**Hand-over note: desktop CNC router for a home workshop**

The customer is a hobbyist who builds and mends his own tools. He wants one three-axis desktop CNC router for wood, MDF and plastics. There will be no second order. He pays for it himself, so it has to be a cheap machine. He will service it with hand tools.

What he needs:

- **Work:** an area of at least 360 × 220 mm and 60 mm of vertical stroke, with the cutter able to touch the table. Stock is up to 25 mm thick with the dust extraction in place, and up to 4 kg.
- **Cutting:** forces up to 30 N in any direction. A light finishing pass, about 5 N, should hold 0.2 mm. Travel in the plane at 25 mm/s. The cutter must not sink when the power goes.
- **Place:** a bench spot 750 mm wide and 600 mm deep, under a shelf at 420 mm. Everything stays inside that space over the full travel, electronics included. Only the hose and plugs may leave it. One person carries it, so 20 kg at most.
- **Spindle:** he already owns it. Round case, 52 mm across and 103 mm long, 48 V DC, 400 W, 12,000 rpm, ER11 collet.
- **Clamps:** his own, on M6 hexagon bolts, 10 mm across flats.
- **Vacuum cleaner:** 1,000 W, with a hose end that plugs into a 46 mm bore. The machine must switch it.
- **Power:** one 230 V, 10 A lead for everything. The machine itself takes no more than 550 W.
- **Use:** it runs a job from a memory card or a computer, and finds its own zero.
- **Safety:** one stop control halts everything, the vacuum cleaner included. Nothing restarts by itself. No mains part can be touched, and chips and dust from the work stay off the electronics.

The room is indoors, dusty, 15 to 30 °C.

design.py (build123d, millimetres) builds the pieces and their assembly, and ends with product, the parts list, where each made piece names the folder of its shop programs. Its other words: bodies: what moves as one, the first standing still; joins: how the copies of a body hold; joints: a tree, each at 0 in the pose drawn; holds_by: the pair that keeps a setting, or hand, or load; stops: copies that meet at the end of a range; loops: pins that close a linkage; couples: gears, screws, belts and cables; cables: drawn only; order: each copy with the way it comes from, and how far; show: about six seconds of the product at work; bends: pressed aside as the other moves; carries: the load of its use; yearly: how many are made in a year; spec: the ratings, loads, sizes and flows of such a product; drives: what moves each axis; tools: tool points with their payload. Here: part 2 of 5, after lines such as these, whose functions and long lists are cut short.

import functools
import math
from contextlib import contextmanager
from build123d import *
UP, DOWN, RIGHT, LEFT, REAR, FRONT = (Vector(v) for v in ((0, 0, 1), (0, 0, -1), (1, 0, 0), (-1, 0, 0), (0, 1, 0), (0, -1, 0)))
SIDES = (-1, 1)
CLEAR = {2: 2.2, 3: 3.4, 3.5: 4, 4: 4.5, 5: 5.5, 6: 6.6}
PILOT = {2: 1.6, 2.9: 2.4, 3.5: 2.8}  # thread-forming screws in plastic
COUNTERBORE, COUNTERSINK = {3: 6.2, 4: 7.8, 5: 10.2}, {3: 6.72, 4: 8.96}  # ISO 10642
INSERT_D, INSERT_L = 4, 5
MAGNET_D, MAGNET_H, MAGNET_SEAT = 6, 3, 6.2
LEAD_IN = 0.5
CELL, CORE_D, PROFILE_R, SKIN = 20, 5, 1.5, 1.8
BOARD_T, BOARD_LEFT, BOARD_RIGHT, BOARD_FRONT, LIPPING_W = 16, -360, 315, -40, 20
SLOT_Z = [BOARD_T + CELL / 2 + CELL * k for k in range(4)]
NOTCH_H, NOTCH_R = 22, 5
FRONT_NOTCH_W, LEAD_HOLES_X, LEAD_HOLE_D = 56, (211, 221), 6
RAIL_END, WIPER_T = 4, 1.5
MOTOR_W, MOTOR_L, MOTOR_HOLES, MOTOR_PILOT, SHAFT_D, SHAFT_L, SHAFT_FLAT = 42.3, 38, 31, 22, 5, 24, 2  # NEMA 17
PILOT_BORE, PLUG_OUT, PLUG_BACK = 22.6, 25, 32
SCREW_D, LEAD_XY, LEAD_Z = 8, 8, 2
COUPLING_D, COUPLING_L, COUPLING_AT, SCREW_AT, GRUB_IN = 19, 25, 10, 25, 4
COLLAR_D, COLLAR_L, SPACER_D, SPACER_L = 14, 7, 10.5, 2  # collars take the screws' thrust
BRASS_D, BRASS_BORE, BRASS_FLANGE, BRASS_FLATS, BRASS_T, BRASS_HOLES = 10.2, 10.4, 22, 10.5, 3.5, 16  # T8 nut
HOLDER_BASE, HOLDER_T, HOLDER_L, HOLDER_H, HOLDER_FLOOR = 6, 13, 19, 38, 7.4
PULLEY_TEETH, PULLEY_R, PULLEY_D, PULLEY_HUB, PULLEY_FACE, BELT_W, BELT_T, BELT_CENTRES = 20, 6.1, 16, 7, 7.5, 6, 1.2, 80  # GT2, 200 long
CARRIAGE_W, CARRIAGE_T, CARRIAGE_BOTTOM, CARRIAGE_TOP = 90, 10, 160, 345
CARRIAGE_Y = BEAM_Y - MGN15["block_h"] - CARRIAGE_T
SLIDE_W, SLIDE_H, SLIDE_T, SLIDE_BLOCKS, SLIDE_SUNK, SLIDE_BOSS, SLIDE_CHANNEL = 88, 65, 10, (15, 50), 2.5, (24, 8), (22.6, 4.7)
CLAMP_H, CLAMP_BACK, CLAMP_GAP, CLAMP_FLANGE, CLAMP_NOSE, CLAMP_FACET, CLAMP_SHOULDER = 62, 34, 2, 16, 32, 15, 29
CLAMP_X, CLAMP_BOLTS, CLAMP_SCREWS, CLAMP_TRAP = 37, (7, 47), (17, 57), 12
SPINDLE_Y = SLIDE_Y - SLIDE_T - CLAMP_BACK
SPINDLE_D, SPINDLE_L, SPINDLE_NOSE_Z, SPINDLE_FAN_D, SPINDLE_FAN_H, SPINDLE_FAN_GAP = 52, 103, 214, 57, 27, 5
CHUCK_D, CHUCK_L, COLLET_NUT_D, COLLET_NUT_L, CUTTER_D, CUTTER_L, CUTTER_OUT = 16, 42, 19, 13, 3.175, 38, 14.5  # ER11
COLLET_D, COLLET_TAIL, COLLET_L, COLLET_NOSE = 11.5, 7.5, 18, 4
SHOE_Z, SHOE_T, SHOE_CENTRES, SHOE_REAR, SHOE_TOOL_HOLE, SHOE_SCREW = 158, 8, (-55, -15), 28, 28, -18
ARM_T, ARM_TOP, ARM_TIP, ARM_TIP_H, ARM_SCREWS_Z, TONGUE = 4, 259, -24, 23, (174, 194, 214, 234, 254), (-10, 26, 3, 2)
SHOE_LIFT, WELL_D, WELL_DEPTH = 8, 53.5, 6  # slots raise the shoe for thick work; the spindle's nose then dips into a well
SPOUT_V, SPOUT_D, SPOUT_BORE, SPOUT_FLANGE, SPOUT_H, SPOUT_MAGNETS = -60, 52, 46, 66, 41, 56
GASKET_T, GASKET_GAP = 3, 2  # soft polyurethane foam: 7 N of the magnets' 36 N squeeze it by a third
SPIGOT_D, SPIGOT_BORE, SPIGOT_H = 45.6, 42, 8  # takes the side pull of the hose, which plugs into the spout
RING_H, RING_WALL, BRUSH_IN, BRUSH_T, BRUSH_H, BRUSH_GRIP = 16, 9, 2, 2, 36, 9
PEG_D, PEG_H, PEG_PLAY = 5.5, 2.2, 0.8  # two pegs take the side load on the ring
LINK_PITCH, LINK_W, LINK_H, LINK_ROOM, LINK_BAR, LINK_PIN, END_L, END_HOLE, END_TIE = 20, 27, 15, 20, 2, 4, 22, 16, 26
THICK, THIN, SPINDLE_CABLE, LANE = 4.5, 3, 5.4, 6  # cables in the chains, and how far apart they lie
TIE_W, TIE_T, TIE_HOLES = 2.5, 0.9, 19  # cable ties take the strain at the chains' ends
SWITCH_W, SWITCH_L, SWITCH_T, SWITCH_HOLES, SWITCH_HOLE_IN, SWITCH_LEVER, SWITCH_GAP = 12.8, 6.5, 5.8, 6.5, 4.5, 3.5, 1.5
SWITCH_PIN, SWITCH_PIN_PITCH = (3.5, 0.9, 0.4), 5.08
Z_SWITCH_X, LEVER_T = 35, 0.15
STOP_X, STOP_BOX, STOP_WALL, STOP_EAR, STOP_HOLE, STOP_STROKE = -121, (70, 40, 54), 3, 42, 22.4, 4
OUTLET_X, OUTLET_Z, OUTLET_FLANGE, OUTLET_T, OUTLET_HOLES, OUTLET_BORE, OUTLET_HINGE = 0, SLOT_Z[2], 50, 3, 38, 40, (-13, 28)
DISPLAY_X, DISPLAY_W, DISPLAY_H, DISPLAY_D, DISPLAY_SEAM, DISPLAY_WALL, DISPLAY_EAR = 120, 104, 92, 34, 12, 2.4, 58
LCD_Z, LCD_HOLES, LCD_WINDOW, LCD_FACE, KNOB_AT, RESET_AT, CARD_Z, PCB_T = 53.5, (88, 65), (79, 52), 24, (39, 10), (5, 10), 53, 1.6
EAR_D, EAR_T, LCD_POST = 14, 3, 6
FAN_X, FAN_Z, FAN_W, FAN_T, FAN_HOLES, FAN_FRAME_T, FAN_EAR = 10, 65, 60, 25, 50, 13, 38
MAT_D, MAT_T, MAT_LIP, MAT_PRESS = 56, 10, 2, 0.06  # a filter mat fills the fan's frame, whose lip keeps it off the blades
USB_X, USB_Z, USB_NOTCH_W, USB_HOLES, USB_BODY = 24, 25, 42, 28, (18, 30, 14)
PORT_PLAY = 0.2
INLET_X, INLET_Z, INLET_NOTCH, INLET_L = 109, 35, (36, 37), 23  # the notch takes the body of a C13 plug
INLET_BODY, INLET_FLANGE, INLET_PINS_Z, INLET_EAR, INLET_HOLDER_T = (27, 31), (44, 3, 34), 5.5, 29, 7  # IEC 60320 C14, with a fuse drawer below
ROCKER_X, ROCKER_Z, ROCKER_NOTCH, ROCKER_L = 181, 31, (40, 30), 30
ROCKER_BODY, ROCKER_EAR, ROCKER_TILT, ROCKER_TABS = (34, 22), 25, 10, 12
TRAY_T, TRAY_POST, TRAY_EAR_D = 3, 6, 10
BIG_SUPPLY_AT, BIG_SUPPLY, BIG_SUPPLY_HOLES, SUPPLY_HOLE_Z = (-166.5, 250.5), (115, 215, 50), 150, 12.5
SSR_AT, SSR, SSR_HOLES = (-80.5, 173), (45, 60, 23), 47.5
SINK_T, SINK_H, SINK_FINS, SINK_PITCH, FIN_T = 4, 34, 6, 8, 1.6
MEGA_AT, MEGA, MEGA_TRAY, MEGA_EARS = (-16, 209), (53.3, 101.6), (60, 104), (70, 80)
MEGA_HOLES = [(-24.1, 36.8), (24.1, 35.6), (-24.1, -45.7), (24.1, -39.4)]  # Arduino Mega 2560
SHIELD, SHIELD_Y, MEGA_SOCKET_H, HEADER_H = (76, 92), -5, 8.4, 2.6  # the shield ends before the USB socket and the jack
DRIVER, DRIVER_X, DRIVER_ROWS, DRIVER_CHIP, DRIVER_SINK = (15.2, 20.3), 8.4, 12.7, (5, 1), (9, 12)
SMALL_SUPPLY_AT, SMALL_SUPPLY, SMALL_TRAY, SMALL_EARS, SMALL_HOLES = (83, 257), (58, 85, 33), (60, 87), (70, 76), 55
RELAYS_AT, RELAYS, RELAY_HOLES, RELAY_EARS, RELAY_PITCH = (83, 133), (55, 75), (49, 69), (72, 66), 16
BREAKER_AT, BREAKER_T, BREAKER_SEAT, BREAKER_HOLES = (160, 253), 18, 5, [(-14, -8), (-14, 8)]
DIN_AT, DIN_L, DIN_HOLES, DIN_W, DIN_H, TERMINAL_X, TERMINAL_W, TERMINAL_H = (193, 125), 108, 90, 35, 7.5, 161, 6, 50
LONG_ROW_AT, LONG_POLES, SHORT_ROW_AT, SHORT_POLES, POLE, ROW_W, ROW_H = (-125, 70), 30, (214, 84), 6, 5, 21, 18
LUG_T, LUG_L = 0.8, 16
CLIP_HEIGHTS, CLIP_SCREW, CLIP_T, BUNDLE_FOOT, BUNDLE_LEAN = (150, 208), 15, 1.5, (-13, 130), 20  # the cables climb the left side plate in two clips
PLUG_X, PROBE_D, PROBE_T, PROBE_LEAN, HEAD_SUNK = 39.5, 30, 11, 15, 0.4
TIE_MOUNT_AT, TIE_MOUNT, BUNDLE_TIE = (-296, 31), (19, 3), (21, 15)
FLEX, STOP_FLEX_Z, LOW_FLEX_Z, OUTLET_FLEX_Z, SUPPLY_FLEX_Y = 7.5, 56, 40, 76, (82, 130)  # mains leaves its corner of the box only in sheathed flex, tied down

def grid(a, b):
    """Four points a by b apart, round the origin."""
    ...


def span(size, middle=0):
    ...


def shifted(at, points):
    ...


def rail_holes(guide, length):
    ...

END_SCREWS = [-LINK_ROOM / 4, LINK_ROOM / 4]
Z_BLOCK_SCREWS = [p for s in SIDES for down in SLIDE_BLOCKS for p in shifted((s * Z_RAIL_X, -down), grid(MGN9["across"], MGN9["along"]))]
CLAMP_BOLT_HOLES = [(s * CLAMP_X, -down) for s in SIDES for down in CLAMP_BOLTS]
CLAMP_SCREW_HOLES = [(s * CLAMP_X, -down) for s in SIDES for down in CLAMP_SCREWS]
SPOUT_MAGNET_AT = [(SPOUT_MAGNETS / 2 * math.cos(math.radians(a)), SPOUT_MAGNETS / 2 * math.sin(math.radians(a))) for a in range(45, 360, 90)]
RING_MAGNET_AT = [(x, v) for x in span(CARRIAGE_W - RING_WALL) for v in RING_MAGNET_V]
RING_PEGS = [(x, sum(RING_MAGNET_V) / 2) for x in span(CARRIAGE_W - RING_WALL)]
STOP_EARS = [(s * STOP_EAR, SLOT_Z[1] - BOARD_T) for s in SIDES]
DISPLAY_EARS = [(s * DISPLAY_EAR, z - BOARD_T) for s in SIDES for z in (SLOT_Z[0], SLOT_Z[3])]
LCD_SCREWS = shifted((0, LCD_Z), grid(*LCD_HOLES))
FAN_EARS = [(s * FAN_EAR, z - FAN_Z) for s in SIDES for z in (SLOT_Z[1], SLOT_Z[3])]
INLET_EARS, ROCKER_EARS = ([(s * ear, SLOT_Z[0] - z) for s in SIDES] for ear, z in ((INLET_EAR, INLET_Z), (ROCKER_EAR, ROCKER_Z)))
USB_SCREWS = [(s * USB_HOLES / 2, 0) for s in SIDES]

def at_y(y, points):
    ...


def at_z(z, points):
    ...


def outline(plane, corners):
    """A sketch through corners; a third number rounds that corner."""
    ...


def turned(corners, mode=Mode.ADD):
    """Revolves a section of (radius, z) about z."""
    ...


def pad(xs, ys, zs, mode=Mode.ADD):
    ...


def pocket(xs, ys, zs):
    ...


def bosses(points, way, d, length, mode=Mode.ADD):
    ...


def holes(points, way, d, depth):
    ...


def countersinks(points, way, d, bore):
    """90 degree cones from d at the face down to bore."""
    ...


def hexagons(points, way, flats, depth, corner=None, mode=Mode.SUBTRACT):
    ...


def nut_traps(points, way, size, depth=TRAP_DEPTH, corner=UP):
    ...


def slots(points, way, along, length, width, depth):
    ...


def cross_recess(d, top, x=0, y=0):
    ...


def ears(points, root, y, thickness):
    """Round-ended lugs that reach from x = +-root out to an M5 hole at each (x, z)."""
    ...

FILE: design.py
# ---------------------------------------------------------------- slide, clamp and dust shoe

def make_z_slide():
    """The face on the blocks lies at y = 0, which is also where the screw runs; the top at z = 0."""
    with BuildPart() as slide:
        pad(span(SLIDE_W), (-SLIDE_T, 0), (-SLIDE_H, 0))
        fillet(slide.edges().filter_by(Axis.Y), 3)
        pad(span(SLIDE_BOSS[0]), (0, SLIDE_BOSS[1]), (-HOLDER_L, 0))
        pocket(span(SLIDE_CHANNEL[0]), (-SLIDE_CHANNEL[1], 0), (-SLIDE_H, -HOLDER_L))
        holes([(0, 0, 0)], DOWN, BRASS_BORE, HOLDER_L)
        countersinks([(0, 0, 0)], DOWN, BRASS_BORE + 2 * LEAD_IN, BRASS_BORE)
        holes([(x, 0, 0) for x in span(BRASS_HOLES)], DOWN, CLEAR[3], HOLDER_L)
        holes(at_y(-SLIDE_T, Z_BLOCK_SCREWS), REAR, CLEAR[3], SLIDE_T)
        holes(at_y(-SLIDE_T, Z_BLOCK_SCREWS), REAR, COUNTERBORE[3], SLIDE_SUNK)
        holes(at_y(0, CLAMP_SCREW_HOLES), FRONT, CLEAR[4], SLIDE_T)
        nut_traps(at_y(0, CLAMP_SCREW_HOLES), FRONT, 4)
        holes(at_y(-SLIDE_T, CLAMP_BOLT_HOLES), REAR, CLEAR[5], 4)
    return slide.part


def make_clamp_saddle():
    """The spindle's axis is z, the top lies at z = 0."""
    left, right = span(SLIDE_W)
    with BuildPart() as saddle:
        extrude(outline(Plane.XY, [(left, CLAMP_GAP / 2, 1), (right, CLAMP_GAP / 2, 1), (right, CLAMP_BACK, 2), (left, CLAMP_BACK, 2)]), -CLAMP_H)
        holes([(0, 0, 0)], DOWN, SPINDLE_D, CLAMP_H)
        countersinks([(0, 0, 0)], DOWN, SPINDLE_D + 4 * LEAD_IN, SPINDLE_D)
        holes(at_y(CLAMP_BACK, CLAMP_SCREW_HOLES), FRONT, CLEAR[4], CLAMP_BACK)
        countersinks(at_y(CLAMP_GAP / 2, CLAMP_SCREW_HOLES), REAR, COUNTERSINK[4], CLEAR[4])
        holes(at_y(CLAMP_BACK, CLAMP_BOLT_HOLES), FRONT, CLEAR[5], CLAMP_BACK)
        nut_traps(at_y(CLAMP_BACK, CLAMP_BOLT_HOLES), FRONT, 5, CLAMP_TRAP, RIGHT)
    return saddle.part


def make_clamp_cap():
    half = [(SLIDE_W / 2, -CLAMP_GAP / 2, 1), (SLIDE_W / 2, -CLAMP_FLANGE, 3), (CLAMP_SHOULDER, -CLAMP_FLANGE, 2), (CLAMP_FACET, -CLAMP_NOSE, 4)]
    with BuildPart() as cap:
        extrude(outline(Plane.XY, half + [(-x, y, r) for x, y, r in reversed(half)]), -CLAMP_H)
        holes([(0, 0, 0)], DOWN, SPINDLE_D, CLAMP_H)
        countersinks([(0, 0, 0)], DOWN, SPINDLE_D + 4 * LEAD_IN, SPINDLE_D)
        holes(at_y(0, CLAMP_BOLT_HOLES), FRONT, CLEAR[5], CLAMP_FLANGE)
    return cap.part


def dust_arm(side):
    """Inner face at x = 0, y from the spindle's axis, z from the bench. A tongue keeps the dust plate level."""
    front, shoe = CARRIAGE_Y - SPINDLE_Y, SHOE_Z + SHOE_T / 2
    with BuildPart() as arm:
        shape = [(front + CARRIAGE_T, SHOE_Z, 2), (front + CARRIAGE_T, ARM_TOP, 2), (front, ARM_TOP, 3), (ARM_TIP, SHOE_Z + ARM_TIP_H, 3), (ARM_TIP, SHOE_Z, 2)]
        extrude(outline(Plane.YZ, shape), side * ARM_T)
        pad((0, -side * TONGUE[3]), TONGUE[:2], span(TONGUE[2], shoe))
        holes([(0, SHOE_SCREW, shoe)], RIGHT * side, CLEAR[3], ARM_T)
        slots([(0, front + CARRIAGE_T / 2, z - SHOE_LIFT / 2) for z in ARM_SCREWS_Z], RIGHT * side, UP, SHOE_LIFT, CLEAR[3], ARM_T)
    return arm.part


def make_left_dust_arm():
    return dust_arm(-1)


def make_right_dust_arm():
    return dust_arm(1)


def shoe_oval(width):
    with BuildSketch() as oval:
        with Locations((0, sum(SHOE_CENTRES) / 2)):
            SlotCenterToCenter(SHOE_CENTRES[1] - SHOE_CENTRES[0], width, rotation=90)
    return oval.sketch


def make_dust_plate():
    """The spindle's axis is z, the underside lies at z = 0."""
    left, right = span(CARRIAGE_W)
    with BuildPart() as plate:
        with BuildSketch():
            add(shoe_oval(CARRIAGE_W))
            add(outline(Plane.XY, [(left, SHOE_CENTRES[1]), (right, SHOE_CENTRES[1]), (right, SHOE_REAR + 2, 2), (left, SHOE_REAR + 2, 2)]))
        extrude(amount=SHOE_T)
        fillet(plate.faces().sort_by(Axis.Z)[-1].edges(), 1.8)
        chamfer(plate.faces().sort_by(Axis.Z)[0].edges(), LEAD_IN)  # a round edge cannot lie on the printer's bed
        holes([(0, 0, 0)], UP, SHOE_TOOL_HOLE, SHOE_T)
        holes([(0, 0, SHOE_T)], DOWN, WELL_D, WELL_DEPTH)
        bosses([(0, SPOUT_V, SHOE_T)], UP, SPIGOT_D, SPIGOT_H)
        chamfer(plate.faces().sort_by(Axis.Z)[-1].edges(), LEAD_IN)
        holes([(0, SPOUT_V, 0)], UP, SPIGOT_BORE, SHOE_T + SPIGOT_H)
        holes(at_z(0, RING_MAGNET_AT), UP, MAGNET_SEAT, MAGNET_H)
        holes(at_z(0, RING_PEGS), UP, PEG_D + PEG_PLAY, MAGNET_H)
        holes(at_z(SHOE_T, shifted((0, SPOUT_V), SPOUT_MAGNET_AT)), DOWN, MAGNET_SEAT, MAGNET_H - GASKET_GAP / 2)
        for side in SIDES:
            holes([(side * right, SHOE_SCREW, SHOE_T / 2)], LEFT * side, INSERT_D, INSERT_L + 2)
            pocket((side * right, side * (right - TONGUE[3] - 0.2)), (TONGUE[0] - 0.2, TONGUE[1] + 0.2), span(TONGUE[2] + 0.2, SHOE_T / 2))
    return plate.part


def make_dust_spout():
    bore, tube, flange = SPOUT_BORE / 2, SPOUT_D / 2, SPOUT_FLANGE / 2
    with BuildPart() as spout:
        turned([(bore, 0), (flange, 0), (flange, 3), (tube, 4, 6), (tube, SPOUT_H - 1), (tube - 1, SPOUT_H), (bore, SPOUT_H)])
        holes(at_z(0, SPOUT_MAGNET_AT), UP, MAGNET_SEAT, MAGNET_H - GASKET_GAP / 2)
    return spout.part


def make_spout_gasket():
    with BuildPart() as gasket:
        with BuildSketch():
            Circle(SPOUT_FLANGE / 2)
            Circle(SPOUT_BORE / 2, mode=Mode.SUBTRACT)
            with Locations(*SPOUT_MAGNET_AT):
                Circle(MAGNET_SEAT / 2, mode=Mode.SUBTRACT)
        extrude(amount=GASKET_T)
    return gasket.part


def make_brush_ring():
    """Hangs under the dust plate, top at z = 0; the groove takes the strip brush."""
    with BuildPart() as ring:
        extrude(shoe_oval(CARRIAGE_W) - shoe_oval(CARRIAGE_W - 2 * RING_WALL), -RING_H)
        groove = shoe_oval(CARRIAGE_W - 2 * BRUSH_IN + 0.2) - shoe_oval(CARRIAGE_W - 2 * (BRUSH_IN + BRUSH_T) - 0.2)
        extrude(Pos(0, 0, -RING_H) * groove, BRUSH_GRIP, mode=Mode.SUBTRACT)
        bosses(at_z(0, RING_PEGS), UP, PEG_D, PEG_H)
        chamfer(ring.edges().group_by(Axis.Z)[-1], LEAD_IN)
        holes(at_z(0, RING_MAGNET_AT), DOWN, MAGNET_SEAT, MAGNET_H)
    return ring.part


# ---------------------------------------------------------------- housings, trays and the driver shield

def make_stop_box():
    """Stands on the baseboard, open below and toward the wall at y = 0."""
    width, depth, height = STOP_BOX
    with BuildPart() as box:
        pad(span(width), (-depth, 0), (0, height))
        fillet([e for e in box.edges() if e.center().Y < -1 and e.center().Z > 1], 2)
        pocket(span(width - 2 * STOP_WALL), (STOP_WALL - depth, 0), (0, height - STOP_WALL))
        holes([(0, -depth / 2, height)], DOWN, STOP_HOLE, STOP_WALL)
        ears(STOP_EARS, width / 2, -EAR_T, EAR_T)
    return box.part


def make_display_back():
    """The back lies on the wall at y = 0; four posts carry the display."""
    with BuildPart() as back:
        pad(span(DISPLAY_W), (-DISPLAY_SEAM, 0), (0, DISPLAY_H))
        fillet(back.edges().filter_by(Axis.Y), 3)
        pocket(span(DISPLAY_W - 2 * DISPLAY_WALL), (-DISPLAY_SEAM, -DISPLAY_WALL), (DISPLAY_WALL, DISPLAY_H - DISPLAY_WALL))
        pocket(span(FRONT_NOTCH_W - 6), (-DISPLAY_WALL, 0), (DISPLAY_WALL, NOTCH_H))
        bosses(at_y(0, LCD_SCREWS), FRONT, LCD_POST, LCD_FACE - PCB_T)
        holes(at_y(-4, LCD_SCREWS), FRONT, PILOT[2.9], LCD_FACE)
        ears(DISPLAY_EARS, DISPLAY_W / 2 - 1, -EAR_T, EAR_T)
    return back.part


def make_display_cover():
    with BuildPart() as cover:
        pad(span(DISPLAY_W), (-DISPLAY_D, -DISPLAY_SEAM), (0, DISPLAY_H))
        fillet(cover.edges().filter_by(Axis.Y), 3)
        chamfer(cover.faces().sort_by(Axis.Y)[0].edges(), 1)
        pocket(span(DISPLAY_W - 2 * DISPLAY_WALL), (DISPLAY_WALL - DISPLAY_D, -DISPLAY_SEAM), (DISPLAY_WALL, DISPLAY_H - DISPLAY_WALL))
        bosses(at_y(-LCD_FACE, LCD_SCREWS), FRONT, LCD_POST + 2, DISPLAY_D - LCD_FACE - 1)
        holes(at_y(-DISPLAY_D, LCD_SCREWS), REAR, CLEAR[3], DISPLAY_D - LCD_FACE)
        pocket(span(LCD_WINDOW[0]), (-DISPLAY_D, -LCD_FACE), span(LCD_WINDOW[1], LCD_Z))
        holes(at_y(-DISPLAY_D, [KNOB_AT]), REAR, 8, DISPLAY_WALL)
        holes(at_y(-DISPLAY_D, [RESET_AT]), REAR, 5, DISPLAY_WALL)
        pocket((-DISPLAY_W / 2, DISPLAY_WALL - DISPLAY_W / 2), span(3.4, 3.6 - LCD_FACE), span(26, CARD_Z))
    return cover.part


def make_fan_frame():
    """The fan's axis is y; the face at y = 0 lies on the rear wall. An apron shuts the notch below, and carries the USB socket."""
    usb_x, usb_z = USB_X - FAN_X, USB_Z - FAN_Z
    with BuildPart() as frame:
        with BuildSketch(Plane.XZ):
            RectangleRounded(FAN_W, FAN_W, 4)
        extrude(amount=FAN_FRAME_T)
        pad(span(USB_NOTCH_W + 6, usb_x), (-EAR_T, 0), (BOARD_T - FAN_Z, SLOT_Z[1] - EAR_D / 2 + 1 - FAN_Z))
        ears(FAN_EARS, FAN_W / 2 - 1, -EAR_T, EAR_T)
        holes([(0, 0, 0)], FRONT, MAT_D, MAT_T)
        holes([(0, 0, 0)], FRONT, MAT_D - 2 * MAT_LIP, FAN_FRAME_T)
        countersinks([(0, -MAT_T, 0)], FRONT, MAT_D, MAT_D - 2 * MAT_LIP)  # a sloping lip prints without support
        pocket(span(USB_BODY[0] - 1, usb_x), (-EAR_T, 0), span(USB_BODY[2] - 1, usb_z))
        holes(at_y(0, shifted((usb_x, usb_z), USB_SCREWS)), FRONT, CLEAR[3], EAR_T)
        holes(at_y(0, grid(FAN_HOLES, FAN_HOLES)), FRONT, PILOT[3.5], FAN_FRAME_T)
    return frame.part


def make_filter_mat():
    """Lies in the fan's frame; the face at z = 0 lies on the rear wall."""
    with BuildPart() as mat:
        with BuildSketch():
            Circle((MAT_D + MAT_PRESS) / 2)
        extrude(amount=MAT_T)
    return mat.part


def port_plate(width, thickness, ear_points, body, z, notch):
    """Shuts a notch in the rear wall from inside, with a window for a unit's body whose middle lies at height z."""
    pad(span(width), (-thickness, 0), (BOARD_T - z, BOARD_T + notch[1] + 2 - z))
    ears(ear_points, notch[0] / 2, -thickness, thickness)
    pocket(span(body[0] + PORT_PLAY), (-thickness, 0), span(body[1] + PORT_PLAY))


def make_inlet_holder():
    """The inlet's flange is wider than the notch: the wall takes the pull of the plug, the holder its push."""
    width, thickness, height = INLET_FLANGE
    with BuildPart() as holder:
        port_plate(width + 5, INLET_HOLDER_T, INLET_EARS, INLET_BODY, INLET_Z, INLET_NOTCH)
        pocket(span(width + 2 * PORT_PLAY), (-thickness, 0), span(height + 2 * PORT_PLAY))
    return holder.part


def make_rocker_holder():
    with BuildPart() as holder:
        port_plate(ROCKER_NOTCH[0] + 4, EAR_T, ROCKER_EARS, ROCKER_BODY, ROCKER_Z, ROCKER_NOTCH)
    return holder.part


def make_breaker_rail():
    """An upright stub of 35 mm rail (TS35) on a foot, in the breaker's coordinates."""
    edge, web, back = DIN_W / 2, 14, -4
    half = [(BREAKER_SEAT, edge), (BREAKER_SEAT - 1, edge), (BREAKER_SEAT - 1, edge - 1.2), (1, web), (back, web)]
    with BuildPart() as stub:
        extrude(outline(Plane.XY, half + [(x, -y) for x, y in reversed(half)]), BREAKER_T)
        toe = BREAKER_HOLES[0][0] - 7
        extrude(outline(Plane.XY, [(back, -web), (back, web), (toe, web, 3), (toe, -web, 3)]), TRAY_T)
        holes(at_z(0, BREAKER_HOLES), UP, CLEAR[3.5], TRAY_T)
    return stub.part


def tray(size, ear_grid, posts=(), sunk=()):
    with BuildPart() as part:
        with BuildSketch():
            RectangleRounded(*size, 3)
            with Locations(*[(0, y) for y in span(ear_grid[1])]):
                SlotCenterToCenter(ear_grid[0], TRAY_EAR_D)
            with Locations(*grid(*ear_grid)):
                Circle(CLEAR[3.5] / 2, mode=Mode.SUBTRACT)
        extrude(amount=TRAY_T)
        if posts:
            bosses(at_z(TRAY_T, posts), UP, 6, TRAY_POST)
            holes(at_z(0, posts), UP, PILOT[2.9], TRAY_T + TRAY_POST)
        if sunk:
            holes(at_z(0, sunk), UP, CLEAR[3], TRAY_T)
            countersinks(at_z(0, sunk), UP, COUNTERSINK[3], CLEAR[3])
    return part.part


def make_controller_tray():
    return tray(MEGA_TRAY, MEGA_EARS, posts=MEGA_HOLES)


def make_relay_tray():
    return tray((RELAYS[0] + 2, RELAYS[1] + 2), RELAY_EARS, posts=grid(*RELAY_HOLES))


def make_supply_tray():
    return tray(SMALL_TRAY, SMALL_EARS, sunk=[(0, y) for y in span(SMALL_HOLES)])


def make_driver_shield():
    with BuildPart() as shield:
        with BuildSketch():
            with Locations((0, SHIELD_Y)):
                RectangleRounded(*SHIELD, 2)
            with Locations(*MEGA_HOLES):
                Circle(1.6, mode=Mode.SUBTRACT)
        extrude(amount=PCB_T)
    return shield.part


# ---------------------------------------------------------------- bought: guides and drives

def rail(guide, length):
    """Along x, standing on z = 0."""
    w, h = guide["w"] / 2, guide["h"]
    half = [(w, 0), (w, 0.55 * h), (w - 0.1 * h, 0.68 * h), (w, 0.81 * h), (w, h - 0.4), (w - 0.4, h)]
    with BuildPart() as part:
        extrude(outline(Plane.YZ, half + [(-u, v) for u, v in reversed(half)]), length / 2, both=True)
        points = [(x, 0, h) for x in rail_holes(guide, length)]
        holes(points, DOWN, 3.5, h)
        holes(points, DOWN, 6, guide["sunk"])
    return part.part


def block_holes(guide):
    return at_z(guide["block_h"], grid(guide["along"], guide["across"]))


def block(guide):
    """A steel body with a shallow channel along its top; at each end a cap, and a wiper with two screws and an oil hole."""
    length, width, top = guide["block_l"], guide["block_w"], guide["block_h"]
    with BuildPart() as part:
        pad(span(length - 2 * WIPER_T), span(width - 1.6), (guide["gap"] + 0.4, top - 1))
        for side in SIDES:
            pad((side * 0.35 * length, side * (length / 2 - WIPER_T - 0.3)), span(width - 0.8), (guide["gap"], top - 0.6))
            pad((side * (length / 2 - WIPER_T), side * length / 2), span(width - 0.8), (guide["gap"], top - 0.6))
        pad(span(length * 0.7), span(width), (guide["gap"], top))
        pocket(span(length * 0.7), span(0.5 * width), (top - 0.3, top))
        pocket(span(length), span(guide["w"] + 0.04), (0, guide["h"] + 0.04))
        holes(block_holes(guide), DOWN, 3, guide["thread"])
        for side in SIDES:
            heads = [Vector(side * length / 2, y, 0.68 * top) for y in span(0.68 * width)]
            holes(heads, LEFT * side, 0.14 * width, WIPER_T - 0.3)
            bosses([p + LEFT * side * 0.2 for p in heads], LEFT * side, 0.12 * width, 1)
            hexagons(heads, LEFT * side, 0.05 * width, 1)
            holes([(side * length / 2, 0, (guide["h"] + top - 0.6) / 2)], LEFT * side, 0.08 * width, WIPER_T)
    return part.part


def motor_section(corner):
    a, b = MOTOR_W / 2, MOTOR_W / 2 - corner
    return [(a, -b), (a, b), (b, a), (-b, a), (-a, b), (-a, -b), (-b, -a), (b, -a)]


def make_stepper():
    """NEMA 17: flange at z = 0, shaft toward +z, socket toward -y."""
    with BuildPart() as case:
        extrude(outline(Plane.XY, motor_section(6)), -MOTOR_L)
        for z, thickness in ((0, 8), (9 - MOTOR_L, 9)):
            extrude(outline(Plane.XY.offset(z), motor_section(3.5)), -thickness)
        bosses([(0, 0, 0)], UP, MOTOR_PILOT, 2)
        pad(span(16), (-PLUG_OUT, -MOTOR_W / 2), span(7, -PLUG_BACK))
        holes([(0, 0, 2)], DOWN, SHAFT_D + 0.04, MOTOR_L + 2)
        holes([(0, 0, -7)], DOWN, 26, MOTOR_L - 14)
        holes([(0, 0, -MOTOR_L)], UP, 9, 2)
        holes(at_z(0, grid(MOTOR_HOLES, MOTOR_HOLES)), DOWN, 3, 5)
        tie_screws = at_z(-MOTOR_L, grid(MOTOR_HOLES, MOTOR_HOLES))
        holes(tie_screws, UP, MAGNET_SEAT, HEAD_SUNK + 2)
        bosses([p + UP * HEAD_SUNK for p in tie_screws], UP, 5.5, 2)
        for p in tie_screws:
            cross_recess(3, p.Z + HEAD_SUNK + 1.2, p.X, p.Y)
    return case.part


def make_stepper_rotor():
    with BuildPart() as rotor:
        r = SHAFT_D / 2
        turned([(0, 1 - MOTOR_L), (r, 1 - MOTOR_L), (r, 7.1 - MOTOR_L), (12.8, 7.1 - MOTOR_L), (12.8, -7.1), (r, -7.1), (r, SHAFT_L - 0.4), (r - 0.4, SHAFT_L), (0, SHAFT_L)])
        pocket(span(SHAFT_D), (SHAFT_FLAT, r), (6, SHAFT_L))
    return rotor.part


def make_coupling():
    """Helical beam coupling, 5 to 8; the set screws come from +y."""
    with BuildPart() as coupling:
        r, step = COUPLING_D / 2, SCREW_AT - COUPLING_AT
        cuts = [p for z in (8.5, 10.5, 12.5, 14.5, 16.5) for p in ((r, z - 0.3), (r - 3, z - 0.3), (r - 3, z + 0.3), (r, z + 0.3))]
        turned([(SHAFT_D / 2, 0), (r - 0.5, 0), (r, 0.5), *cuts, (r, COUPLING_L - 0.5), (r - 0.5, COUPLING_L), (SCREW_D / 2, COUPLING_L), (SCREW_D / 2, step), (SHAFT_D / 2, step)])
        holes([(0, 0, GRUB_IN), (0, 0, COUPLING_L - GRUB_IN)], REAR, 4, r)
    return coupling.part


def lead_screw(length):
    with BuildPart() as screw:
        bosses([(0, 0, 0)], UP, SCREW_D, length)
        chamfer(screw.edges().filter_by(GeomType.CIRCLE), 0.8)
    return screw.part


def make_brass_nut():
    """The flange lies under z = 0, the body above."""
    with BuildPart() as part:
        with BuildSketch():
            Circle(BRASS_FLANGE / 2)
            Rectangle(BRASS_FLATS, BRASS_FLANGE, mode=Mode.INTERSECT)
            with Locations(*[(0, y) for y in span(BRASS_HOLES)]):
                Circle(CLEAR[3] / 2, mode=Mode.SUBTRACT)
        extrude(amount=-BRASS_T)
        bosses([(0, 0, -5)], UP, BRASS_D, 15)
        holes([(0, 0, -5)], UP, SCREW_D + 0.04, 15)
    return part.part


def ring(bore, d, height):
    with BuildPart() as part:
        turned([(bore / 2, 0), (d / 2, 0), (d / 2, height), (bore / 2, height)])
    return part.part


def make_collar():
    with BuildPart() as collar:
        add(ring(SCREW_D, COLLAR_D, COLLAR_L))
        holes([(0, 0, COLLAR_L / 2)], REAR, 3, COLLAR_D / 2)
    return collar.part


def pulley(bore):
    """GT2, hub below; the set screw comes from +y."""
    r, top = PULLEY_D / 2, PULLEY_HUB + PULLEY_FACE
    with BuildPart() as part:
        turned([(bore / 2, 0), (r, 0), (r, PULLEY_HUB), (PULLEY_R, PULLEY_HUB), (PULLEY_R, top), (r, top), (r, top + 1.5), (bore / 2, top + 1.5)])
        with BuildSketch(Plane.XY.offset(PULLEY_HUB)):
            with PolarLocations(PULLEY_R - 0.15, PULLEY_TEETH):
                Circle(0.55)
        extrude(amount=PULLEY_FACE, mode=Mode.SUBTRACT)
        holes([(0, 0, PULLEY_HUB / 2)], REAR, 3, r)
    return part.part


def make_belt():
    with BuildPart() as belt:
        with BuildSketch():
            SlotCenterToCenter(BELT_CENTRES, 2 * (PULLEY_R + BELT_T), rotation=90)
            SlotCenterToCenter(BELT_CENTRES, 2 * PULLEY_R, rotation=90, mode=Mode.SUBTRACT)
        extrude(amount=BELT_W)
    return belt.part


def make_spindle():
    """The nose of the case lies at z = 0; the leads leave toward +x."""
    r = SPINDLE_D / 2
    with BuildPart() as case:
        turned([(4.02, -3), (13, -3), (13, 0), (r, 0, 2), (r, SPINDLE_L, 2), (12, SPINDLE_L), (12, SPINDLE_L + 3), (4.02, SPINDLE_L + 3), (4.02, SPINDLE_L - 8), (18, SPINDLE_L - 8), (18, 10), (4.02, 10)])
        with BuildSketch(Plane.XY.offset(SPINDLE_L)):
            with PolarLocations(15.5, 6):
                Circle(2)
        extrude(amount=-8, mode=Mode.SUBTRACT)
    return case.part


def make_spindle_rotor():
    """Chuck, armature, commutator and the open fan on top."""
    r, low, tip = SPINDLE_FAN_D / 2, SPINDLE_L + SPINDLE_FAN_GAP, COLLET_NUT_L - CHUCK_L
    high = low + SPINDLE_FAN_H
    with BuildPart() as rotor:
        turned([(0, tip + 12), (COLLET_TAIL / 2, tip + 12), (COLLET_TAIL / 2, COLLET_L - CHUCK_L), (COLLET_D / 2, COLLET_NOSE - CHUCK_L), (7, COLLET_NOSE - CHUCK_L), (7, tip), (CHUCK_D / 2, tip), (CHUCK_D / 2, -5), (4, -5), (4, 10.1), (8, 10.1), (8, 16), (17.5, 16), (17.5, 74), (9, 74),
                (9, SPINDLE_L - 8.1), (4, SPINDLE_L - 8.1), (4, low), (8, low), (8, high), (0, high)])
        for way in (REAR, FRONT):  # the chuck's set screws
            holes([way * CHUCK_D / 2 + DOWN * 11], -way, 4, 1.2)
            hexagons([way * CHUCK_D / 2 + DOWN * 11], -way, 2, 3)
        turned([(r - 1.5, low), (r, low), (r, high, 1), (r - 1.5, high)])
        with BuildSketch(Plane.XY.offset(low + 4)):
            with PolarLocations((r + 6) / 2, 8):
                Rectangle(r - 8, 1.2)
        extrude(amount=SPINDLE_FAN_H - 6)
    return rotor.part


def make_collet_nut():
    """ER11, M14 x 0.75; its face lies at z = 0."""
    with BuildPart() as part:
        turned([(COLLET_TAIL / 2, 0), (COLLET_NUT_D / 2 - 1.5, 0), (COLLET_NUT_D / 2, 1.5), (COLLET_NUT_D / 2, COLLET_NUT_L), (7, COLLET_NUT_L), (7, 3), (COLLET_D / 2, 3)])
        hexagons([(0, 0, 0)], UP, 17, 7, mode=Mode.INTERSECT)
        add(Pos(0, 0, 7) * ring(14, COLLET_NUT_D, COLLET_NUT_L - 7))
    return part.part


def make_collet():
    """ER11, slit from both ends in turn; its face lies at z = 0."""
    bore = CUTTER_D / 2 - 0.02
    with BuildPart() as collet:
        turned([(bore, 0), (COLLET_TAIL / 2, 0), (COLLET_D / 2, 3), (COLLET_D / 2, COLLET_NOSE), (COLLET_TAIL / 2, COLLET_L), (bore, COLLET_L)])
        for z, start in ((0, 0), (3, 45)):
            with BuildSketch(Plane.XY.offset(z)):
                with PolarLocations(COLLET_D / 4, 4, start):
                    Rectangle(COLLET_D / 2 + 0.2, 0.3)
            extrude(amount=COLLET_L - 3, mode=Mode.SUBTRACT)
    return collet.part


def make_cutter():
    """Two flutes; the tip lies at z = 0."""
    with BuildPart() as cutter:
        bosses([(0, 0, 0)], UP, CUTTER_D, CUTTER_L)
        holes([(s * CUTTER_D / 3, s * CUTTER_D / 4, 0) for s in SIDES], UP, 0.65 * CUTTER_D, 12)
    return cutter.part


def make_strip_brush():
    with BuildPart() as brush:
        extrude(shoe_oval(CARRIAGE_W - 2 * BRUSH_IN) - shoe_oval(CARRIAGE_W - 2 * (BRUSH_IN + BRUSH_T)), -BRUSH_H)
        with BuildSketch(Plane.XY.offset(-BRUSH_H)):
            with Locations((0, sum(SHOE_CENTRES) / 2)), PolarLocations(50, 30, start_angle=3):
                Rectangle(40, 0.5)
        extrude(amount=BRUSH_H - BRUSH_GRIP - 4, mode=Mode.SUBTRACT)
    return brush.part


# ---------------------------------------------------------------- bought: drag chains. Pins lie along z, and the chain curls toward +y

def chain_cheek(outer, pin_x, way, reach):
    """One side wall, round about its own pin, reaching along x toward the next link."""
    z, thickness = (LINK_ROOM / 2 + 1.9, 1.6) if outer else (LINK_ROOM / 2, 1.7)
    with BuildSketch(Plane.XY.offset(z)) as cheek:
        with Locations((pin_x, 0)):
            Circle(LINK_H / 2)
        with Locations((pin_x + way * reach / 2, 0)):
            Rectangle(reach, LINK_H)
        if reach < LINK_PITCH:
            with Locations((pin_x + way * LINK_PITCH, 0)):
                Circle(LINK_H / 2 + 0.2, mode=Mode.SUBTRACT)
    extrude(cheek.sketch, thickness)
    if outer:
        holes([(pin_x, 0, z)], UP, LINK_PIN + 0.2, thickness)
    else:
        bosses([(pin_x, 0, z)], UP, LINK_PIN, LINK_W / 2 - z - 0.1)


def make_chain_link():
    with BuildPart() as link:
        chain_cheek(True, 0, 1, 16.5)
        chain_cheek(False, LINK_PITCH, -1, 16.5)
        pad(span(4, LINK_PITCH / 2), span(LINK_H), (LINK_ROOM / 2, LINK_W / 2))
        mirror(about=Plane.XY)
        for side in SIDES:
            pad(span(8, LINK_PITCH / 2), (side * LINK_H / 2, side * (LINK_H / 2 - LINK_BAR)), span(LINK_ROOM))
    return link.part


def chain_end(outer):
    """The fixed end has the pins and lies before x = 0; the moving end has the eyes and lies beyond it."""
    way = 1 if outer else -1
    with BuildPart() as end:
        chain_cheek(outer, 0, way, END_L)
        pad((way * 9, way * END_L), (way * LINK_H / 2, way * (LINK_H / 2 - LINK_BAR)), (0, LINK_W / 2))
        mirror(about=Plane.XY)
        screws = [(way * END_HOLE, way * (LINK_H / 2 - LINK_BAR), z) for z in END_SCREWS]
        holes(screws, REAR * way, CLEAR[3], LINK_BAR)
        countersinks(screws, REAR * way, COUNTERSINK[3], CLEAR[3])
    return end.part


# ---------------------------------------------------------------- bought: electrics

def screw_terminals(x, y, z, poles, pitch, depth):
    """A row of screws along x with barriers between them, on a block whose top lies at z."""
    xs = [x + (k - (poles - 1) / 2) * pitch for k in range(poles)]
    bosses([(at, y, z) for at in xs], UP, pitch - 2.5, 2.5)
    for at in xs:
        cross_recess(4, z + 2.5, at, y)
    for at in [xs[0] - pitch, *xs]:
        pad(span(1, at + pitch / 2), span(depth, y), (z, z + 4))

def make_big_supply():
    """Enclosed 48 V supply, terminals toward -y."""
    w, l, h = BIG_SUPPLY
    step = 20 - l / 2
    with BuildPart() as supply:
        pad(span(w), span(l), (0, h))
        pocket(span(w - 3), (-l / 2, step), (8, h))
        extrude(outline(Plane.YZ, [(-l / 2, 14), (step, h), (-l / 2, h)]), w / 2, both=True, mode=Mode.SUBTRACT)
        pocket(span(w - 12), (step + 1, l / 2 - 1), (8, h - 1))
        pad(span(88, 5), (-l / 2 + 1, -l / 2 + 14), (8, 22))
        screw_terminals(5, 7.5 - l / 2, 22, 9, 9.5, 13)
        pad(span(42, 10), span(40, 5), (8, 42))  # transformer
        bosses([(25, y, 8) for y in (45, 72)], UP, 22, 36)  # reservoir capacitors
        slots([(x, -75 + 6.5 * k, h) for x in (-22, 22) for k in range(6)], DOWN, RIGHT, 20, 3, 1)
        with BuildSketch(Plane.XY.offset(h)):
            with Locations((-22, 62)):
                for radius in (25.5, 17.5, 9.5):
                    for turn in range(0, 360, 45):
                        SlotArc(CenterArc((0, 0), radius, turn, 45 - math.degrees(5.5 / radius), mode=Mode.PRIVATE), 3.5)
        extrude(amount=-1, mode=Mode.SUBTRACT)
        for x, y in shifted((-22, 62), grid(FAN_HOLES, FAN_HOLES)):  # the screws of its own fan
            holes([(x, y, h)], DOWN, 6, 0.3)
            cross_recess(3, h + 0.4, x, y)
        for side in SIDES:
            holes([(side * w / 2, y, SUPPLY_HOLE_Z) for y in span(BIG_SUPPLY_HOLES)], LEFT * side, 4, 6)
    return supply.part


def make_small_supply():
    w, l, h = SMALL_SUPPLY
    with BuildPart() as supply:
        pad(span(w), span(l), (0, h))
        pocket(span(w), (-l / 2, 13 - l / 2), (6, h))
        pocket(span(w - 2), (14 - l / 2, l / 2 - 1), (6, h - 1))
        pad(span(42), (-l / 2, 11 - l / 2), (6, 17))
        screw_terminals(0, 5.5 - l / 2, 17, 5, 8, 11)
        pad(span(26), span(24, 8), (6, 27))  # transformer
        with BuildSketch(Plane.XY.offset(h)):
            with Locations((0, 10)), HexLocations(3.4, 8, 7):
                Circle(2.5)
        extrude(amount=-1, mode=Mode.SUBTRACT)
        holes([(0, y, 0) for y in span(SMALL_HOLES)], UP, 3, 6)
    return supply.part


def make_solid_state_relay():
    w, l, h = SSR
    with BuildPart() as relay:
        pad(span(w), span(l), (0, h))
        for y in span(SSR_HOLES):
            pocket(span(10), span(14, y), (TRAY_T, h))
        for x, y in grid(27, l - 14):
            pocket(span(12, x), span(14, y), (h - 6, h))
        bosses(at_z(h - 6, grid(27, l - 14)), UP, 8, 3)
        for x, y in grid(27, l - 14):
            cross_recess(4, h - 3, x, y)
        holes([(0, y, 0) for y in span(SSR_HOLES)], UP, 4.5, TRAY_T)
    return relay.part


def make_heat_sink():
    """The relay lies on a flat land round the origin; behind it the fins stand upright in the fan's air."""
    w, l, _ = SSR
    fins = [l / 2 + (k + 1) * SINK_PITCH for k in range(SINK_FINS)]
    with BuildPart() as sink:
        pad(span(w), (-l / 2, fins[-1]), (0, SINK_T))
        for y in fins:
            pad(span(w), (y - FIN_T, y), (0, SINK_H))
        holes([(0, y, 0) for y in span(SSR_HOLES)], UP, CLEAR[4], SINK_T)
    return sink.part


def make_driver_module():
    """A4988 carrier on its two pin rows, which stand on z = 0; the chip lies in the middle."""
    with BuildPart() as module:
        for x in span(DRIVER_ROWS):
            pad(span(HEADER_H, x), span(DRIVER[1]), (0, HEADER_H))
        pad(span(DRIVER[0]), span(DRIVER[1]), (HEADER_H, HEADER_H + PCB_T))
        pad(span(DRIVER_CHIP[0]), span(DRIVER_CHIP[0]), (HEADER_H + PCB_T, HEADER_H + PCB_T + DRIVER_CHIP[1]))
        bosses([(2, -7.8, HEADER_H + PCB_T)], UP, 3, 1.2)  # the trimmer that sets the current
    return module.part


def make_driver_sink():
    width, height = DRIVER_SINK
    with BuildPart() as sink:
        pad(span(width), span(width), (0, 1.5))
        with BuildSketch():
            with GridLocations((width - 0.8) / 4, 0, 5, 1):
                Rectangle(0.8, width)
        extrude(amount=height)
    return sink.part


def make_mega():
    """Arduino Mega 2560, USB toward +y; its sockets take the shield's pins."""
    w, l = MEGA
    with BuildPart() as mega:
        pad(span(w), span(l), (0, PCB_T))
        pad(span(12, 11.4), (l / 2 - 10, l / 2 + 6), (PCB_T, PCB_T + 10.8))
        pad(span(9, -19), (l / 2 - 11, l / 2 + 2), (PCB_T, PCB_T + 10.8))
        pad(span(14), span(14, -8), (PCB_T, PCB_T + 1.2))
        for xs, ys in ((span(2.5, 24.1), (-36.8, 32.6)), (span(2.5, -24.1), (-42, 24.3)), ((-20.4, 25.5), span(5, -44.5))):
            pad(xs, ys, (PCB_T, PCB_T + MEGA_SOCKET_H))
            pocket((xs[0] + 0.6, xs[1] - 0.6), (ys[0] + 0.6, ys[1] - 0.6), (PCB_T + 1.5, PCB_T + MEGA_SOCKET_H))
        holes(at_z(0, MEGA_HOLES), UP, 3.2, PCB_T)
    return mega.part


def make_relay_module():
    w, l = RELAYS
    with BuildPart() as module:
        pad(span(w), span(l), (0, PCB_T))
        for k in (-1.5, -0.5, 0.5, 1.5):
            y = k * RELAY_PITCH
            pad((-2, 17), span(15, y), (PCB_T, PCB_T + 15.5))
            pad((w / 2 - 8, w / 2), span(14.5, y), (PCB_T, PCB_T + 10))
            holes([(w / 2 - 4, y + d, PCB_T + 10) for d in (-5, 0, 5)], DOWN, 3, 2)
            pad((-14, -8), span(4.5, y), (PCB_T, PCB_T + 3.5))
        pad((2 - w / 2, 4.5 - w / 2), span(15), (PCB_T, PCB_T + 8.5))
        holes(at_z(0, grid(*RELAY_HOLES)), UP, 3.2, PCB_T)
    return module.part


def rail_catch(seat):
    """Half the foot of a unit that clips on a 35 mm rail, as (across, up); the rail's flange bears at seat."""
    edge = DIN_W / 2
    return [(edge - 1, seat), (edge - 1, seat + 10), (edge, seat + 10), (edge, seat - 1), (edge - 0.6, seat - 1), (edge + 0.4, seat - 3.5), (edge + 1.2, seat - 3.5), (edge + 1.2, seat + 10), (edge + 2.4, seat + 10), (edge + 2.4, seat - 3.5)]


def make_breaker():
    """One module wide, lying on its side; the toggle points to +x."""
    half = [*[(up, across) for across, up in rail_catch(BREAKER_SEAT)], (BREAKER_SEAT - 3.5, 45, 1), (46, 45, 2), (48, 22.5), (66, 22.5, 1)]
    with BuildPart() as breaker:
        extrude(outline(Plane.XY, half + [(x, -y, *r) for x, y, *r in reversed(half)]), BREAKER_T)
        extrude(outline(Plane.XY.offset(3), [(66, -8), (76, 2), (74, 5), (66, 4)]), BREAKER_T - 6)
        rivets = at_z(BREAKER_T, [(14, -36), (14, 36), (40, -28), (40, 28), (58, -14)])
        holes(rivets, DOWN, 4.5, 0.6)
        holes(rivets, DOWN, 2, 3)
        for side in SIDES:
            holes([(48, side * 35, BREAKER_T / 2)], LEFT, 7, 6)  # terminal screws
    return breaker.part


def make_din_rail():
    half = [(12.5, 1), (12.5, DIN_H), (DIN_W / 2, DIN_H), (DIN_W / 2, DIN_H - 1), (13.5, DIN_H - 1), (13.5, 0)]
    with BuildPart() as din:
        extrude(outline(Plane.YZ, half + [(-u, v) for u, v in reversed(half)]), DIN_L / 2, both=True)
        holes([(x, 0, 0) for x in span(DIN_HOLES)], UP, 4.2, 1)
        slots([(k * 25, 0, 0) for k in (-1, 0, 1)], UP, RIGHT, 12, 6.2, 1)
    return din.part


def make_rail_terminal():
    """Two linked tiers, with a socket for a bridge in the middle."""
    half = [*rail_catch(DIN_H), (42, 4), (42, 32, 2), (24, 32), (24, TERMINAL_H, 2)]
    with BuildPart() as terminal:
        extrude(outline(Plane.YZ, half + [(-y, z, *r) for y, z, *r in reversed(half)]), TERMINAL_W / 2, both=True)
        holes([(0, s * y, z) for s in SIDES for y, z in ((36, 32), (29, 32), (17, TERMINAL_H), (9, TERMINAL_H))], DOWN, 3.6, 5)
        pocket(span(3), span(3), (TERMINAL_H - 8, TERMINAL_H))
    return terminal.part


def make_terminal_bridge():
    with BuildPart() as bridge:
        pad(span(2 * TERMINAL_W - 1), span(4), (0, 3))
        for x in span(TERMINAL_W):
            pad(span(3, x), span(3), (-8, 0))
    return bridge.part


def terminal_row(poles):
    with BuildPart() as row:
        pad(span(poles * POLE), span(ROW_W), (0, ROW_H))
        pad(span(poles * POLE + 16), span(10), (0, TRAY_T))
        with BuildSketch(Plane.XY.offset(ROW_H)):
            with GridLocations(POLE, 10, poles, 2):
                Rectangle(3, 3)
        extrude(amount=-4, mode=Mode.SUBTRACT)
        holes([(x, 0, 0) for x in span(poles * POLE + 8)], UP, CLEAR[3.5], TRAY_T)
    return row.part


def make_fan():
    """The motor sits on four struts at z = 0."""
    with BuildPart() as fan:
        with BuildSketch():
            RectangleRounded(FAN_W, FAN_W, 4)
            Circle(FAN_W / 2 - 1.5, mode=Mode.SUBTRACT)
            with Locations(*grid(FAN_HOLES, FAN_HOLES)):
                Circle(2.15, mode=Mode.SUBTRACT)
        extrude(amount=FAN_T)
        with BuildSketch():
            Circle(13)
            with PolarLocations(0, 2):
                Rectangle(FAN_W - 2, 3)
            Rectangle(3, FAN_W - 2)
        extrude(amount=3)
        bosses([(0, 0, 3)], UP, 20, 15)
    return fan.part


def make_fan_rotor():
    with BuildPart() as rotor:
        turned([(10.1, 3.1), (13, 3.1), (13, FAN_T - 3, 2), (0, FAN_T - 3), (0, 18.1), (10.1, 18.1)])
        for k in range(7):
            with Locations(Rot(0, 0, k * 360 / 7) * Pos(19.2, 0, FAN_T / 2) * Rot(50, 0, 0)):
                Box(16, 15, 1)
    return rotor.part


def make_mains_inlet():
    """The flange's face lies at y = 0, the body toward -y."""
    width, thickness, height = INLET_FLANGE
    with BuildPart() as inlet:
        pad(span(width), (-thickness, 0), span(height))
        fillet(inlet.edges().filter_by(Axis.Y), 6)
        pad(span(INLET_BODY[0]), (-INLET_L, 0), span(INLET_BODY[1]))
        extrude(outline(Plane.XZ, shifted((0, INLET_PINS_Z), [(-12, -8), (12, -8), (12, 4), (8, 8), (-8, 8), (-12, 4)])), 17, mode=Mode.SUBTRACT)
        for x, z in shifted((0, INLET_PINS_Z), [(-7, -2), (7, -2), (0, 2)]):
            pad(span(2, x), (-17, -4), span(4, z))
        pocket(span(24), (-1, 0), (-14, -4))  # the seam round the fuse drawer, and its finger notch
        pad(span(23), (-1, 0), (-13.5, -4.5))
        pocket(span(6), (-2, 0), (-6, -4))
        holes([(x, 0, 0) for x in span(width - 8)], FRONT, 3.2, thickness)
    return inlet.part


def make_mains_switch():
    """The bezel lies on y = 0; two spring wings catch behind the panel."""
    w, h = (size / 2 for size in ROCKER_BODY)
    with BuildPart() as switch:
        pad(span(2 * w + 3.5), (0, 2), span(2 * h + 3))
        pad((-w, w), (-EAR_T + 1, 0), (-h, h))
        pad(span(2 * w - 4), (-ROCKER_L, 0), (-h, h))
        wing = [(w - 2, -19), (w, -19), (w + 0.7, -EAR_T), (w - 0.3, -EAR_T), (w - 1, -17), (w - 2, -17)]
        for side in SIDES:
            extrude(outline(Plane.XY, [(side * x, y) for x, y in wing]), 5, both=True)
        pocket(span(20), (-2.55, 2), span(18))
        holes([(0, 0, -10)], UP, 3.1, 20)
    return switch.part


def make_mains_rocker():
    """Switched on."""
    with BuildPart() as rocker:
        extrude(outline(Plane.XY.rotated((0, 0, -ROCKER_TILT)), [(-9, -1), (0, -2), (9, -1), (9, 7), (0, 5), (-9, 7)]), 8.9, both=True)
        bosses([(0, 0, -9.9)], UP, 3, 19.8)
    return rocker.part


def make_usb_socket():
    """The moulded end of a panel lead; its face lies at y = 0."""
    width, length, height = USB_BODY
    with BuildPart() as socket:
        with BuildSketch(Plane.XZ):
            SlotCenterToCenter(USB_HOLES - 4, height)
        extrude(amount=8)
        pad(span(width), (-length, 0), span(height))
        pocket(span(9), (-9, 0), span(8))
        pad(span(5.6), (-9, -1), span(3.2))
        holes(at_y(0, USB_SCREWS), FRONT, 3, 6)
    return socket.part


def make_outlet():
    """Earthed panel socket; its flange lies on y = 0."""
    hinge_y, hinge_z = OUTLET_HINGE
    with BuildPart() as outlet:
        with BuildSketch(Plane.XZ):
            RectangleRounded(OUTLET_FLANGE, OUTLET_FLANGE, 4)
        extrude(amount=OUTLET_T)
        bosses([(0, 0, 0)], FRONT, 44, 16)
        bosses([(0, 0, 0)], REAR, OUTLET_BORE - 2, 30)
        holes([(0, -16, 0)], REAR, 37, 17.5)
        holes([(x, 1.5, 0) for x in span(19)], REAR, 5, 16)
        for x in (-12, 12):
            pad(span(4, x), (hinge_y, 0), (19, hinge_z + 4))
            bosses([(x - 2, hinge_y, hinge_z)], RIGHT, 8, 4)
        bosses([(-12, hinge_y, hinge_z)], RIGHT, 3, 24)
        slots(at_y(0, grid(OUTLET_HOLES, OUTLET_HOLES + 1)), FRONT, UP, 1, CLEAR[3], OUTLET_T)
    return outlet.part


def make_outlet_flap():
    hinge_y, hinge_z = OUTLET_HINGE
    with BuildPart() as flap:
        bosses([(0, -16, 0)], FRONT, 46, 7)
        fillet(flap.faces().sort_by(Axis.Y)[0].edges(), 3)
        extrude(outline(Plane.YZ, [(-22, 16), (-16, 16), (-16, hinge_z - 4), (hinge_y, hinge_z - 4), (hinge_y, hinge_z + 4), (-22, hinge_z + 4, 4)]), 9.8, both=True)
        bosses([(-9.8, hinge_y, hinge_z)], RIGHT, 8, 19.6)
        holes([(-9.8, hinge_y, hinge_z)], RIGHT, 3.2, 19.6)
        pad(span(14), (-21, -18), (-26, -20))
        for x in span(10):
            pocket(span(2, x), (-24, -21), (20, hinge_z + 4))
    return flap.part


def make_stop_actuator():
    """22 mm panel button; the panel's face lies at z = 0."""
    with BuildPart() as actuator:
        turned([(6, -14), (11, -14), (11, 0), (14.5, 0), (14.5, 10, 1), (6, 10)])
    return actuator.part


def make_stop_mushroom():
    with BuildPart() as mushroom:
        turned([(0, -8), (5.9, -8), (5.9, 10 + STOP_STROKE), (15, 10 + STOP_STROKE), (15, 12), (19, 12, 1.5), (19, 22, 4), (9, 24), (0, 24)])
        with BuildSketch(Plane.XY.offset(12)):
            with PolarLocations(19.9, 24):
                Circle(1.6)
        extrude(amount=12, mode=Mode.SUBTRACT)
    return mushroom.part


def make_stop_contacts():
    with BuildPart() as contacts:
        pad(span(36), span(29), (-42, -STOP_WALL))
        holes([(0, 0, -STOP_WALL)], DOWN, 22, 13)
        pocket(span(2), span(29), (-42, -20))
    return contacts.part


def make_display():
    """128 x 64 controller panel, in the display case's coordinates."""
    with BuildPart() as display:
        pad(span(LCD_HOLES[0] + 5), (-LCD_FACE, PCB_T - LCD_FACE), (3, LCD_Z + LCD_HOLES[1] / 2 + 2.5))
        pad(span(LCD_WINDOW[0] - 1), (1 - DISPLAY_D, -LCD_FACE), span(LCD_WINDOW[1] - 1, LCD_Z))
        pocket(span(LCD_WINDOW[0] - 7), (1 - DISPLAY_D, 1.6 - DISPLAY_D), span(LCD_WINDOW[1] - 12, LCD_Z))
        pad(span(12, KNOB_AT[0]), (-LCD_FACE - 6, -LCD_FACE), span(12, KNOB_AT[1]))
        bosses(at_y(-LCD_FACE, [KNOB_AT]), FRONT, 6, 22)
        bosses(at_y(-LCD_FACE, [RESET_AT]), FRONT, 4, 7)
        pad((-46, -20), (PCB_T - LCD_FACE, 5.6 - LCD_FACE), span(28, CARD_Z))
        pocket((-46, -28), span(2.1, 3.6 - LCD_FACE), span(24, CARD_Z))
        for x in (-12, 12):
            pad(span(20, x), (PCB_T - LCD_FACE, 10 - LCD_FACE), span(9, 30))
        holes(at_y(-LCD_FACE, LCD_SCREWS), REAR, 3.2, PCB_T)
    return display.part


def make_knob():
    with BuildPart() as knob:
        turned([(3, 0), (7.5, 0), (7.5, 3), (5.5, 6), (4.8, 17, 1), (0, 17), (0, 11), (3, 11)])
    return knob.part


def make_sd_card():
    with BuildPart() as card:
        extrude(outline(Plane.XZ, [(0, -12), (0, 8), (-4, 12), (-32, 12, 1), (-32, -12, 1)]), 1.05, both=True)
    return card.part


def make_switch():
    """Subminiature lever switch lying on z = 0; the lever stands before x = 0, its tip toward +y."""
    with BuildPart() as switch:
        pad((-SWITCH_L, 0), span(SWITCH_W), (0, SWITCH_T))
        holes([(-SWITCH_HOLE_IN, y, 0) for y in span(SWITCH_HOLES)], UP, CLEAR[2], SWITCH_T)
        pocket((-3, 0), (-5.5, LEVER_T - 5.5), (1, SWITCH_T - 1))
        for k in (-1, 0, 1):
            pad((-SWITCH_L - SWITCH_PIN[0], -SWITCH_L), span(SWITCH_PIN[1], k * SWITCH_PIN_PITCH), span(SWITCH_PIN[2], SWITCH_T / 2))
    return switch.part


def make_switch_lever():
    with BuildPart() as lever:
        extrude(outline(Plane.XY.offset(1), [(-3, -5.5), (0.8, -5.5), (SWITCH_LEVER, 7), (SWITCH_LEVER - LEVER_T, 7), (0.8 - LEVER_T, LEVER_T - 5.5), (-3, LEVER_T - 5.5)]), SWITCH_T - 2)
    return lever.part


def make_spindle_plug():
    with BuildPart() as plug:
        pad(span(10), span(8), (0, 26))
        fillet(plug.edges().group_by(Axis.Z)[-1], 2)
        pad(span(3), (-5.5, -4), (8, 18))
    return plug.part


def make_probe():
    with BuildPart() as probe:
        turned([(0, 0), (PROBE_D / 2, 0), (PROBE_D / 2, PROBE_T, 1), (5, PROBE_T), (5, PROBE_T + 7), (0, PROBE_T + 7)])
        holes([(0, 0, 0)], UP, MAGNET_SEAT, MAGNET_H - HEAD_SUNK)
    return probe.part


def make_probe_clip():
    """Crocodile clip, parked on the probe's contact."""
    with BuildPart() as clip:
        extrude(outline(Plane.XY, [(-7, -4), (7, -4), (7, 6), (3, 28, 2), (-3, 28, 2), (-7, 6)]), 6)
        holes([(0, 0, 0)], UP, 10, 6)
    return clip.part


def make_cable_clip():
    """The cables run along x; the foot lies on z = 0 and points to +y."""
    with BuildPart() as clip:
        with BuildSketch(Plane.YZ):
            with Locations((0, 11)):
                RectangleRounded(19, 22, 4)
                RectangleRounded(19 - 2 * CLIP_T, 22 - 2 * CLIP_T, 3, mode=Mode.SUBTRACT)
            Rectangle(CLIP_SCREW + 4, CLIP_T, align=Align.MIN)
        extrude(amount=3.5, both=True)
        holes([(0, CLIP_SCREW, 0)], UP, CLEAR[3], CLIP_T)
    return clip.part


def make_grommet():
    """Its flange lies under z = 0; a barb catches behind the wall."""
    r = LEAD_HOLE_D / 2
    with BuildPart() as grommet:
        turned([(r - 1.1, -1.5), (r + 1.5, -1.5, 0.8), (r + 1.5, 0), (r, 0), (r, CELL), (r + 0.4, CELL), (r - 0.4, CELL + 2), (r - 1.1, CELL + 2)])
    return grommet.part


def make_tie_mount():
    """The tie passes along y under the bridge."""
    width, height = TIE_MOUNT
    with BuildPart() as mount:
        pad(span(width), span(width), (0, 1))
        fillet(mount.edges().filter_by(Axis.Z), 2)
        pad(span(8), span(FLEX - 1), (1, height))
        pocket(span(4), span(width), (1, height - 1))
    return mount.part


def cable_tie(width, height):
    """Drawn tight round cables that run along x; the inside of its lower run lies at z = 0."""
    with BuildPart() as tie:
        with BuildSketch(Plane.YZ):
            with Locations((0, height / 2)):
                RectangleRounded(width + 2 * TIE_T, height + 2 * TIE_T, TIE_T + 0.2)
                RectangleRounded(width, height, 0.2, mode=Mode.SUBTRACT)
        extrude(amount=TIE_W / 2, both=True)
        pad(span(TIE_W + 1.5), span(4), (height, height + 1.6))
    return tie.part


def end_tie(plate_t):
    """Through the plate under a chain's end; it draws the cables down on that end's floor."""
    return cable_tie(TIE_HOLES - TIE_T, plate_t + LINK_BAR + SPINDLE_CABLE)


def make_diode():
    """Axial diode; its legs end in ferrules that are pushed into two terminals."""
    with BuildPart() as diode:
        bosses([(-4, 0, 6)], RIGHT, 8, 8)
        for x in span(3 * POLE):
            pad(span(3, x), span(3), (-4, 1))
            bosses([(x, 0, 1)], UP, 1.3, 5.6)
        bosses([(-1.5 * POLE, 0, 6)], RIGHT, 1, 3 * POLE)
    return diode.part


def make_earth_lug():
    with BuildPart() as lug:
        add(ring(5.3, 10, LUG_T))
        pad((4, LUG_L - 8), span(4), (0, LUG_T))
        bosses([(LUG_L - 9, 0, 2.5)], RIGHT, 4.6, 9)
    return lug.part


# ---------------------------------------------------------------- bought: fasteners

def cap_screw(d, length):
    head, key = {3: (2.75, 2.5), 4: (3.5, 3), 5: (4.25, 4), 6: (5, 5)}[d]
    with BuildPart() as screw:
        turned([(0, -length), (0.38 * d, -length), (d / 2, 0.12 * d - length), (d / 2, 0), (head, 0), (head, 0.9 * d), (head - 0.08 * d, d), (0, d)])
        hexagons([(0, 0, d)], DOWN, key, 0.55 * d)
    return screw.part


def button_screw(d, length):
    with BuildPart() as screw:
        turned([(0, -length), (0.38 * d, -length), (d / 2, 0.12 * d - length), (d / 2, 0), (0.95 * d, 0), (0.95 * d, 0.1 * d), (0.78 * d, 0.38 * d, 0.9 * d), (0.38 * d, 0.55 * d), (0, 0.55 * d)])
        hexagons([(0, 0, 0.55 * d)], DOWN, (d + 1) / 2, 0.35 * d)
    return screw.part
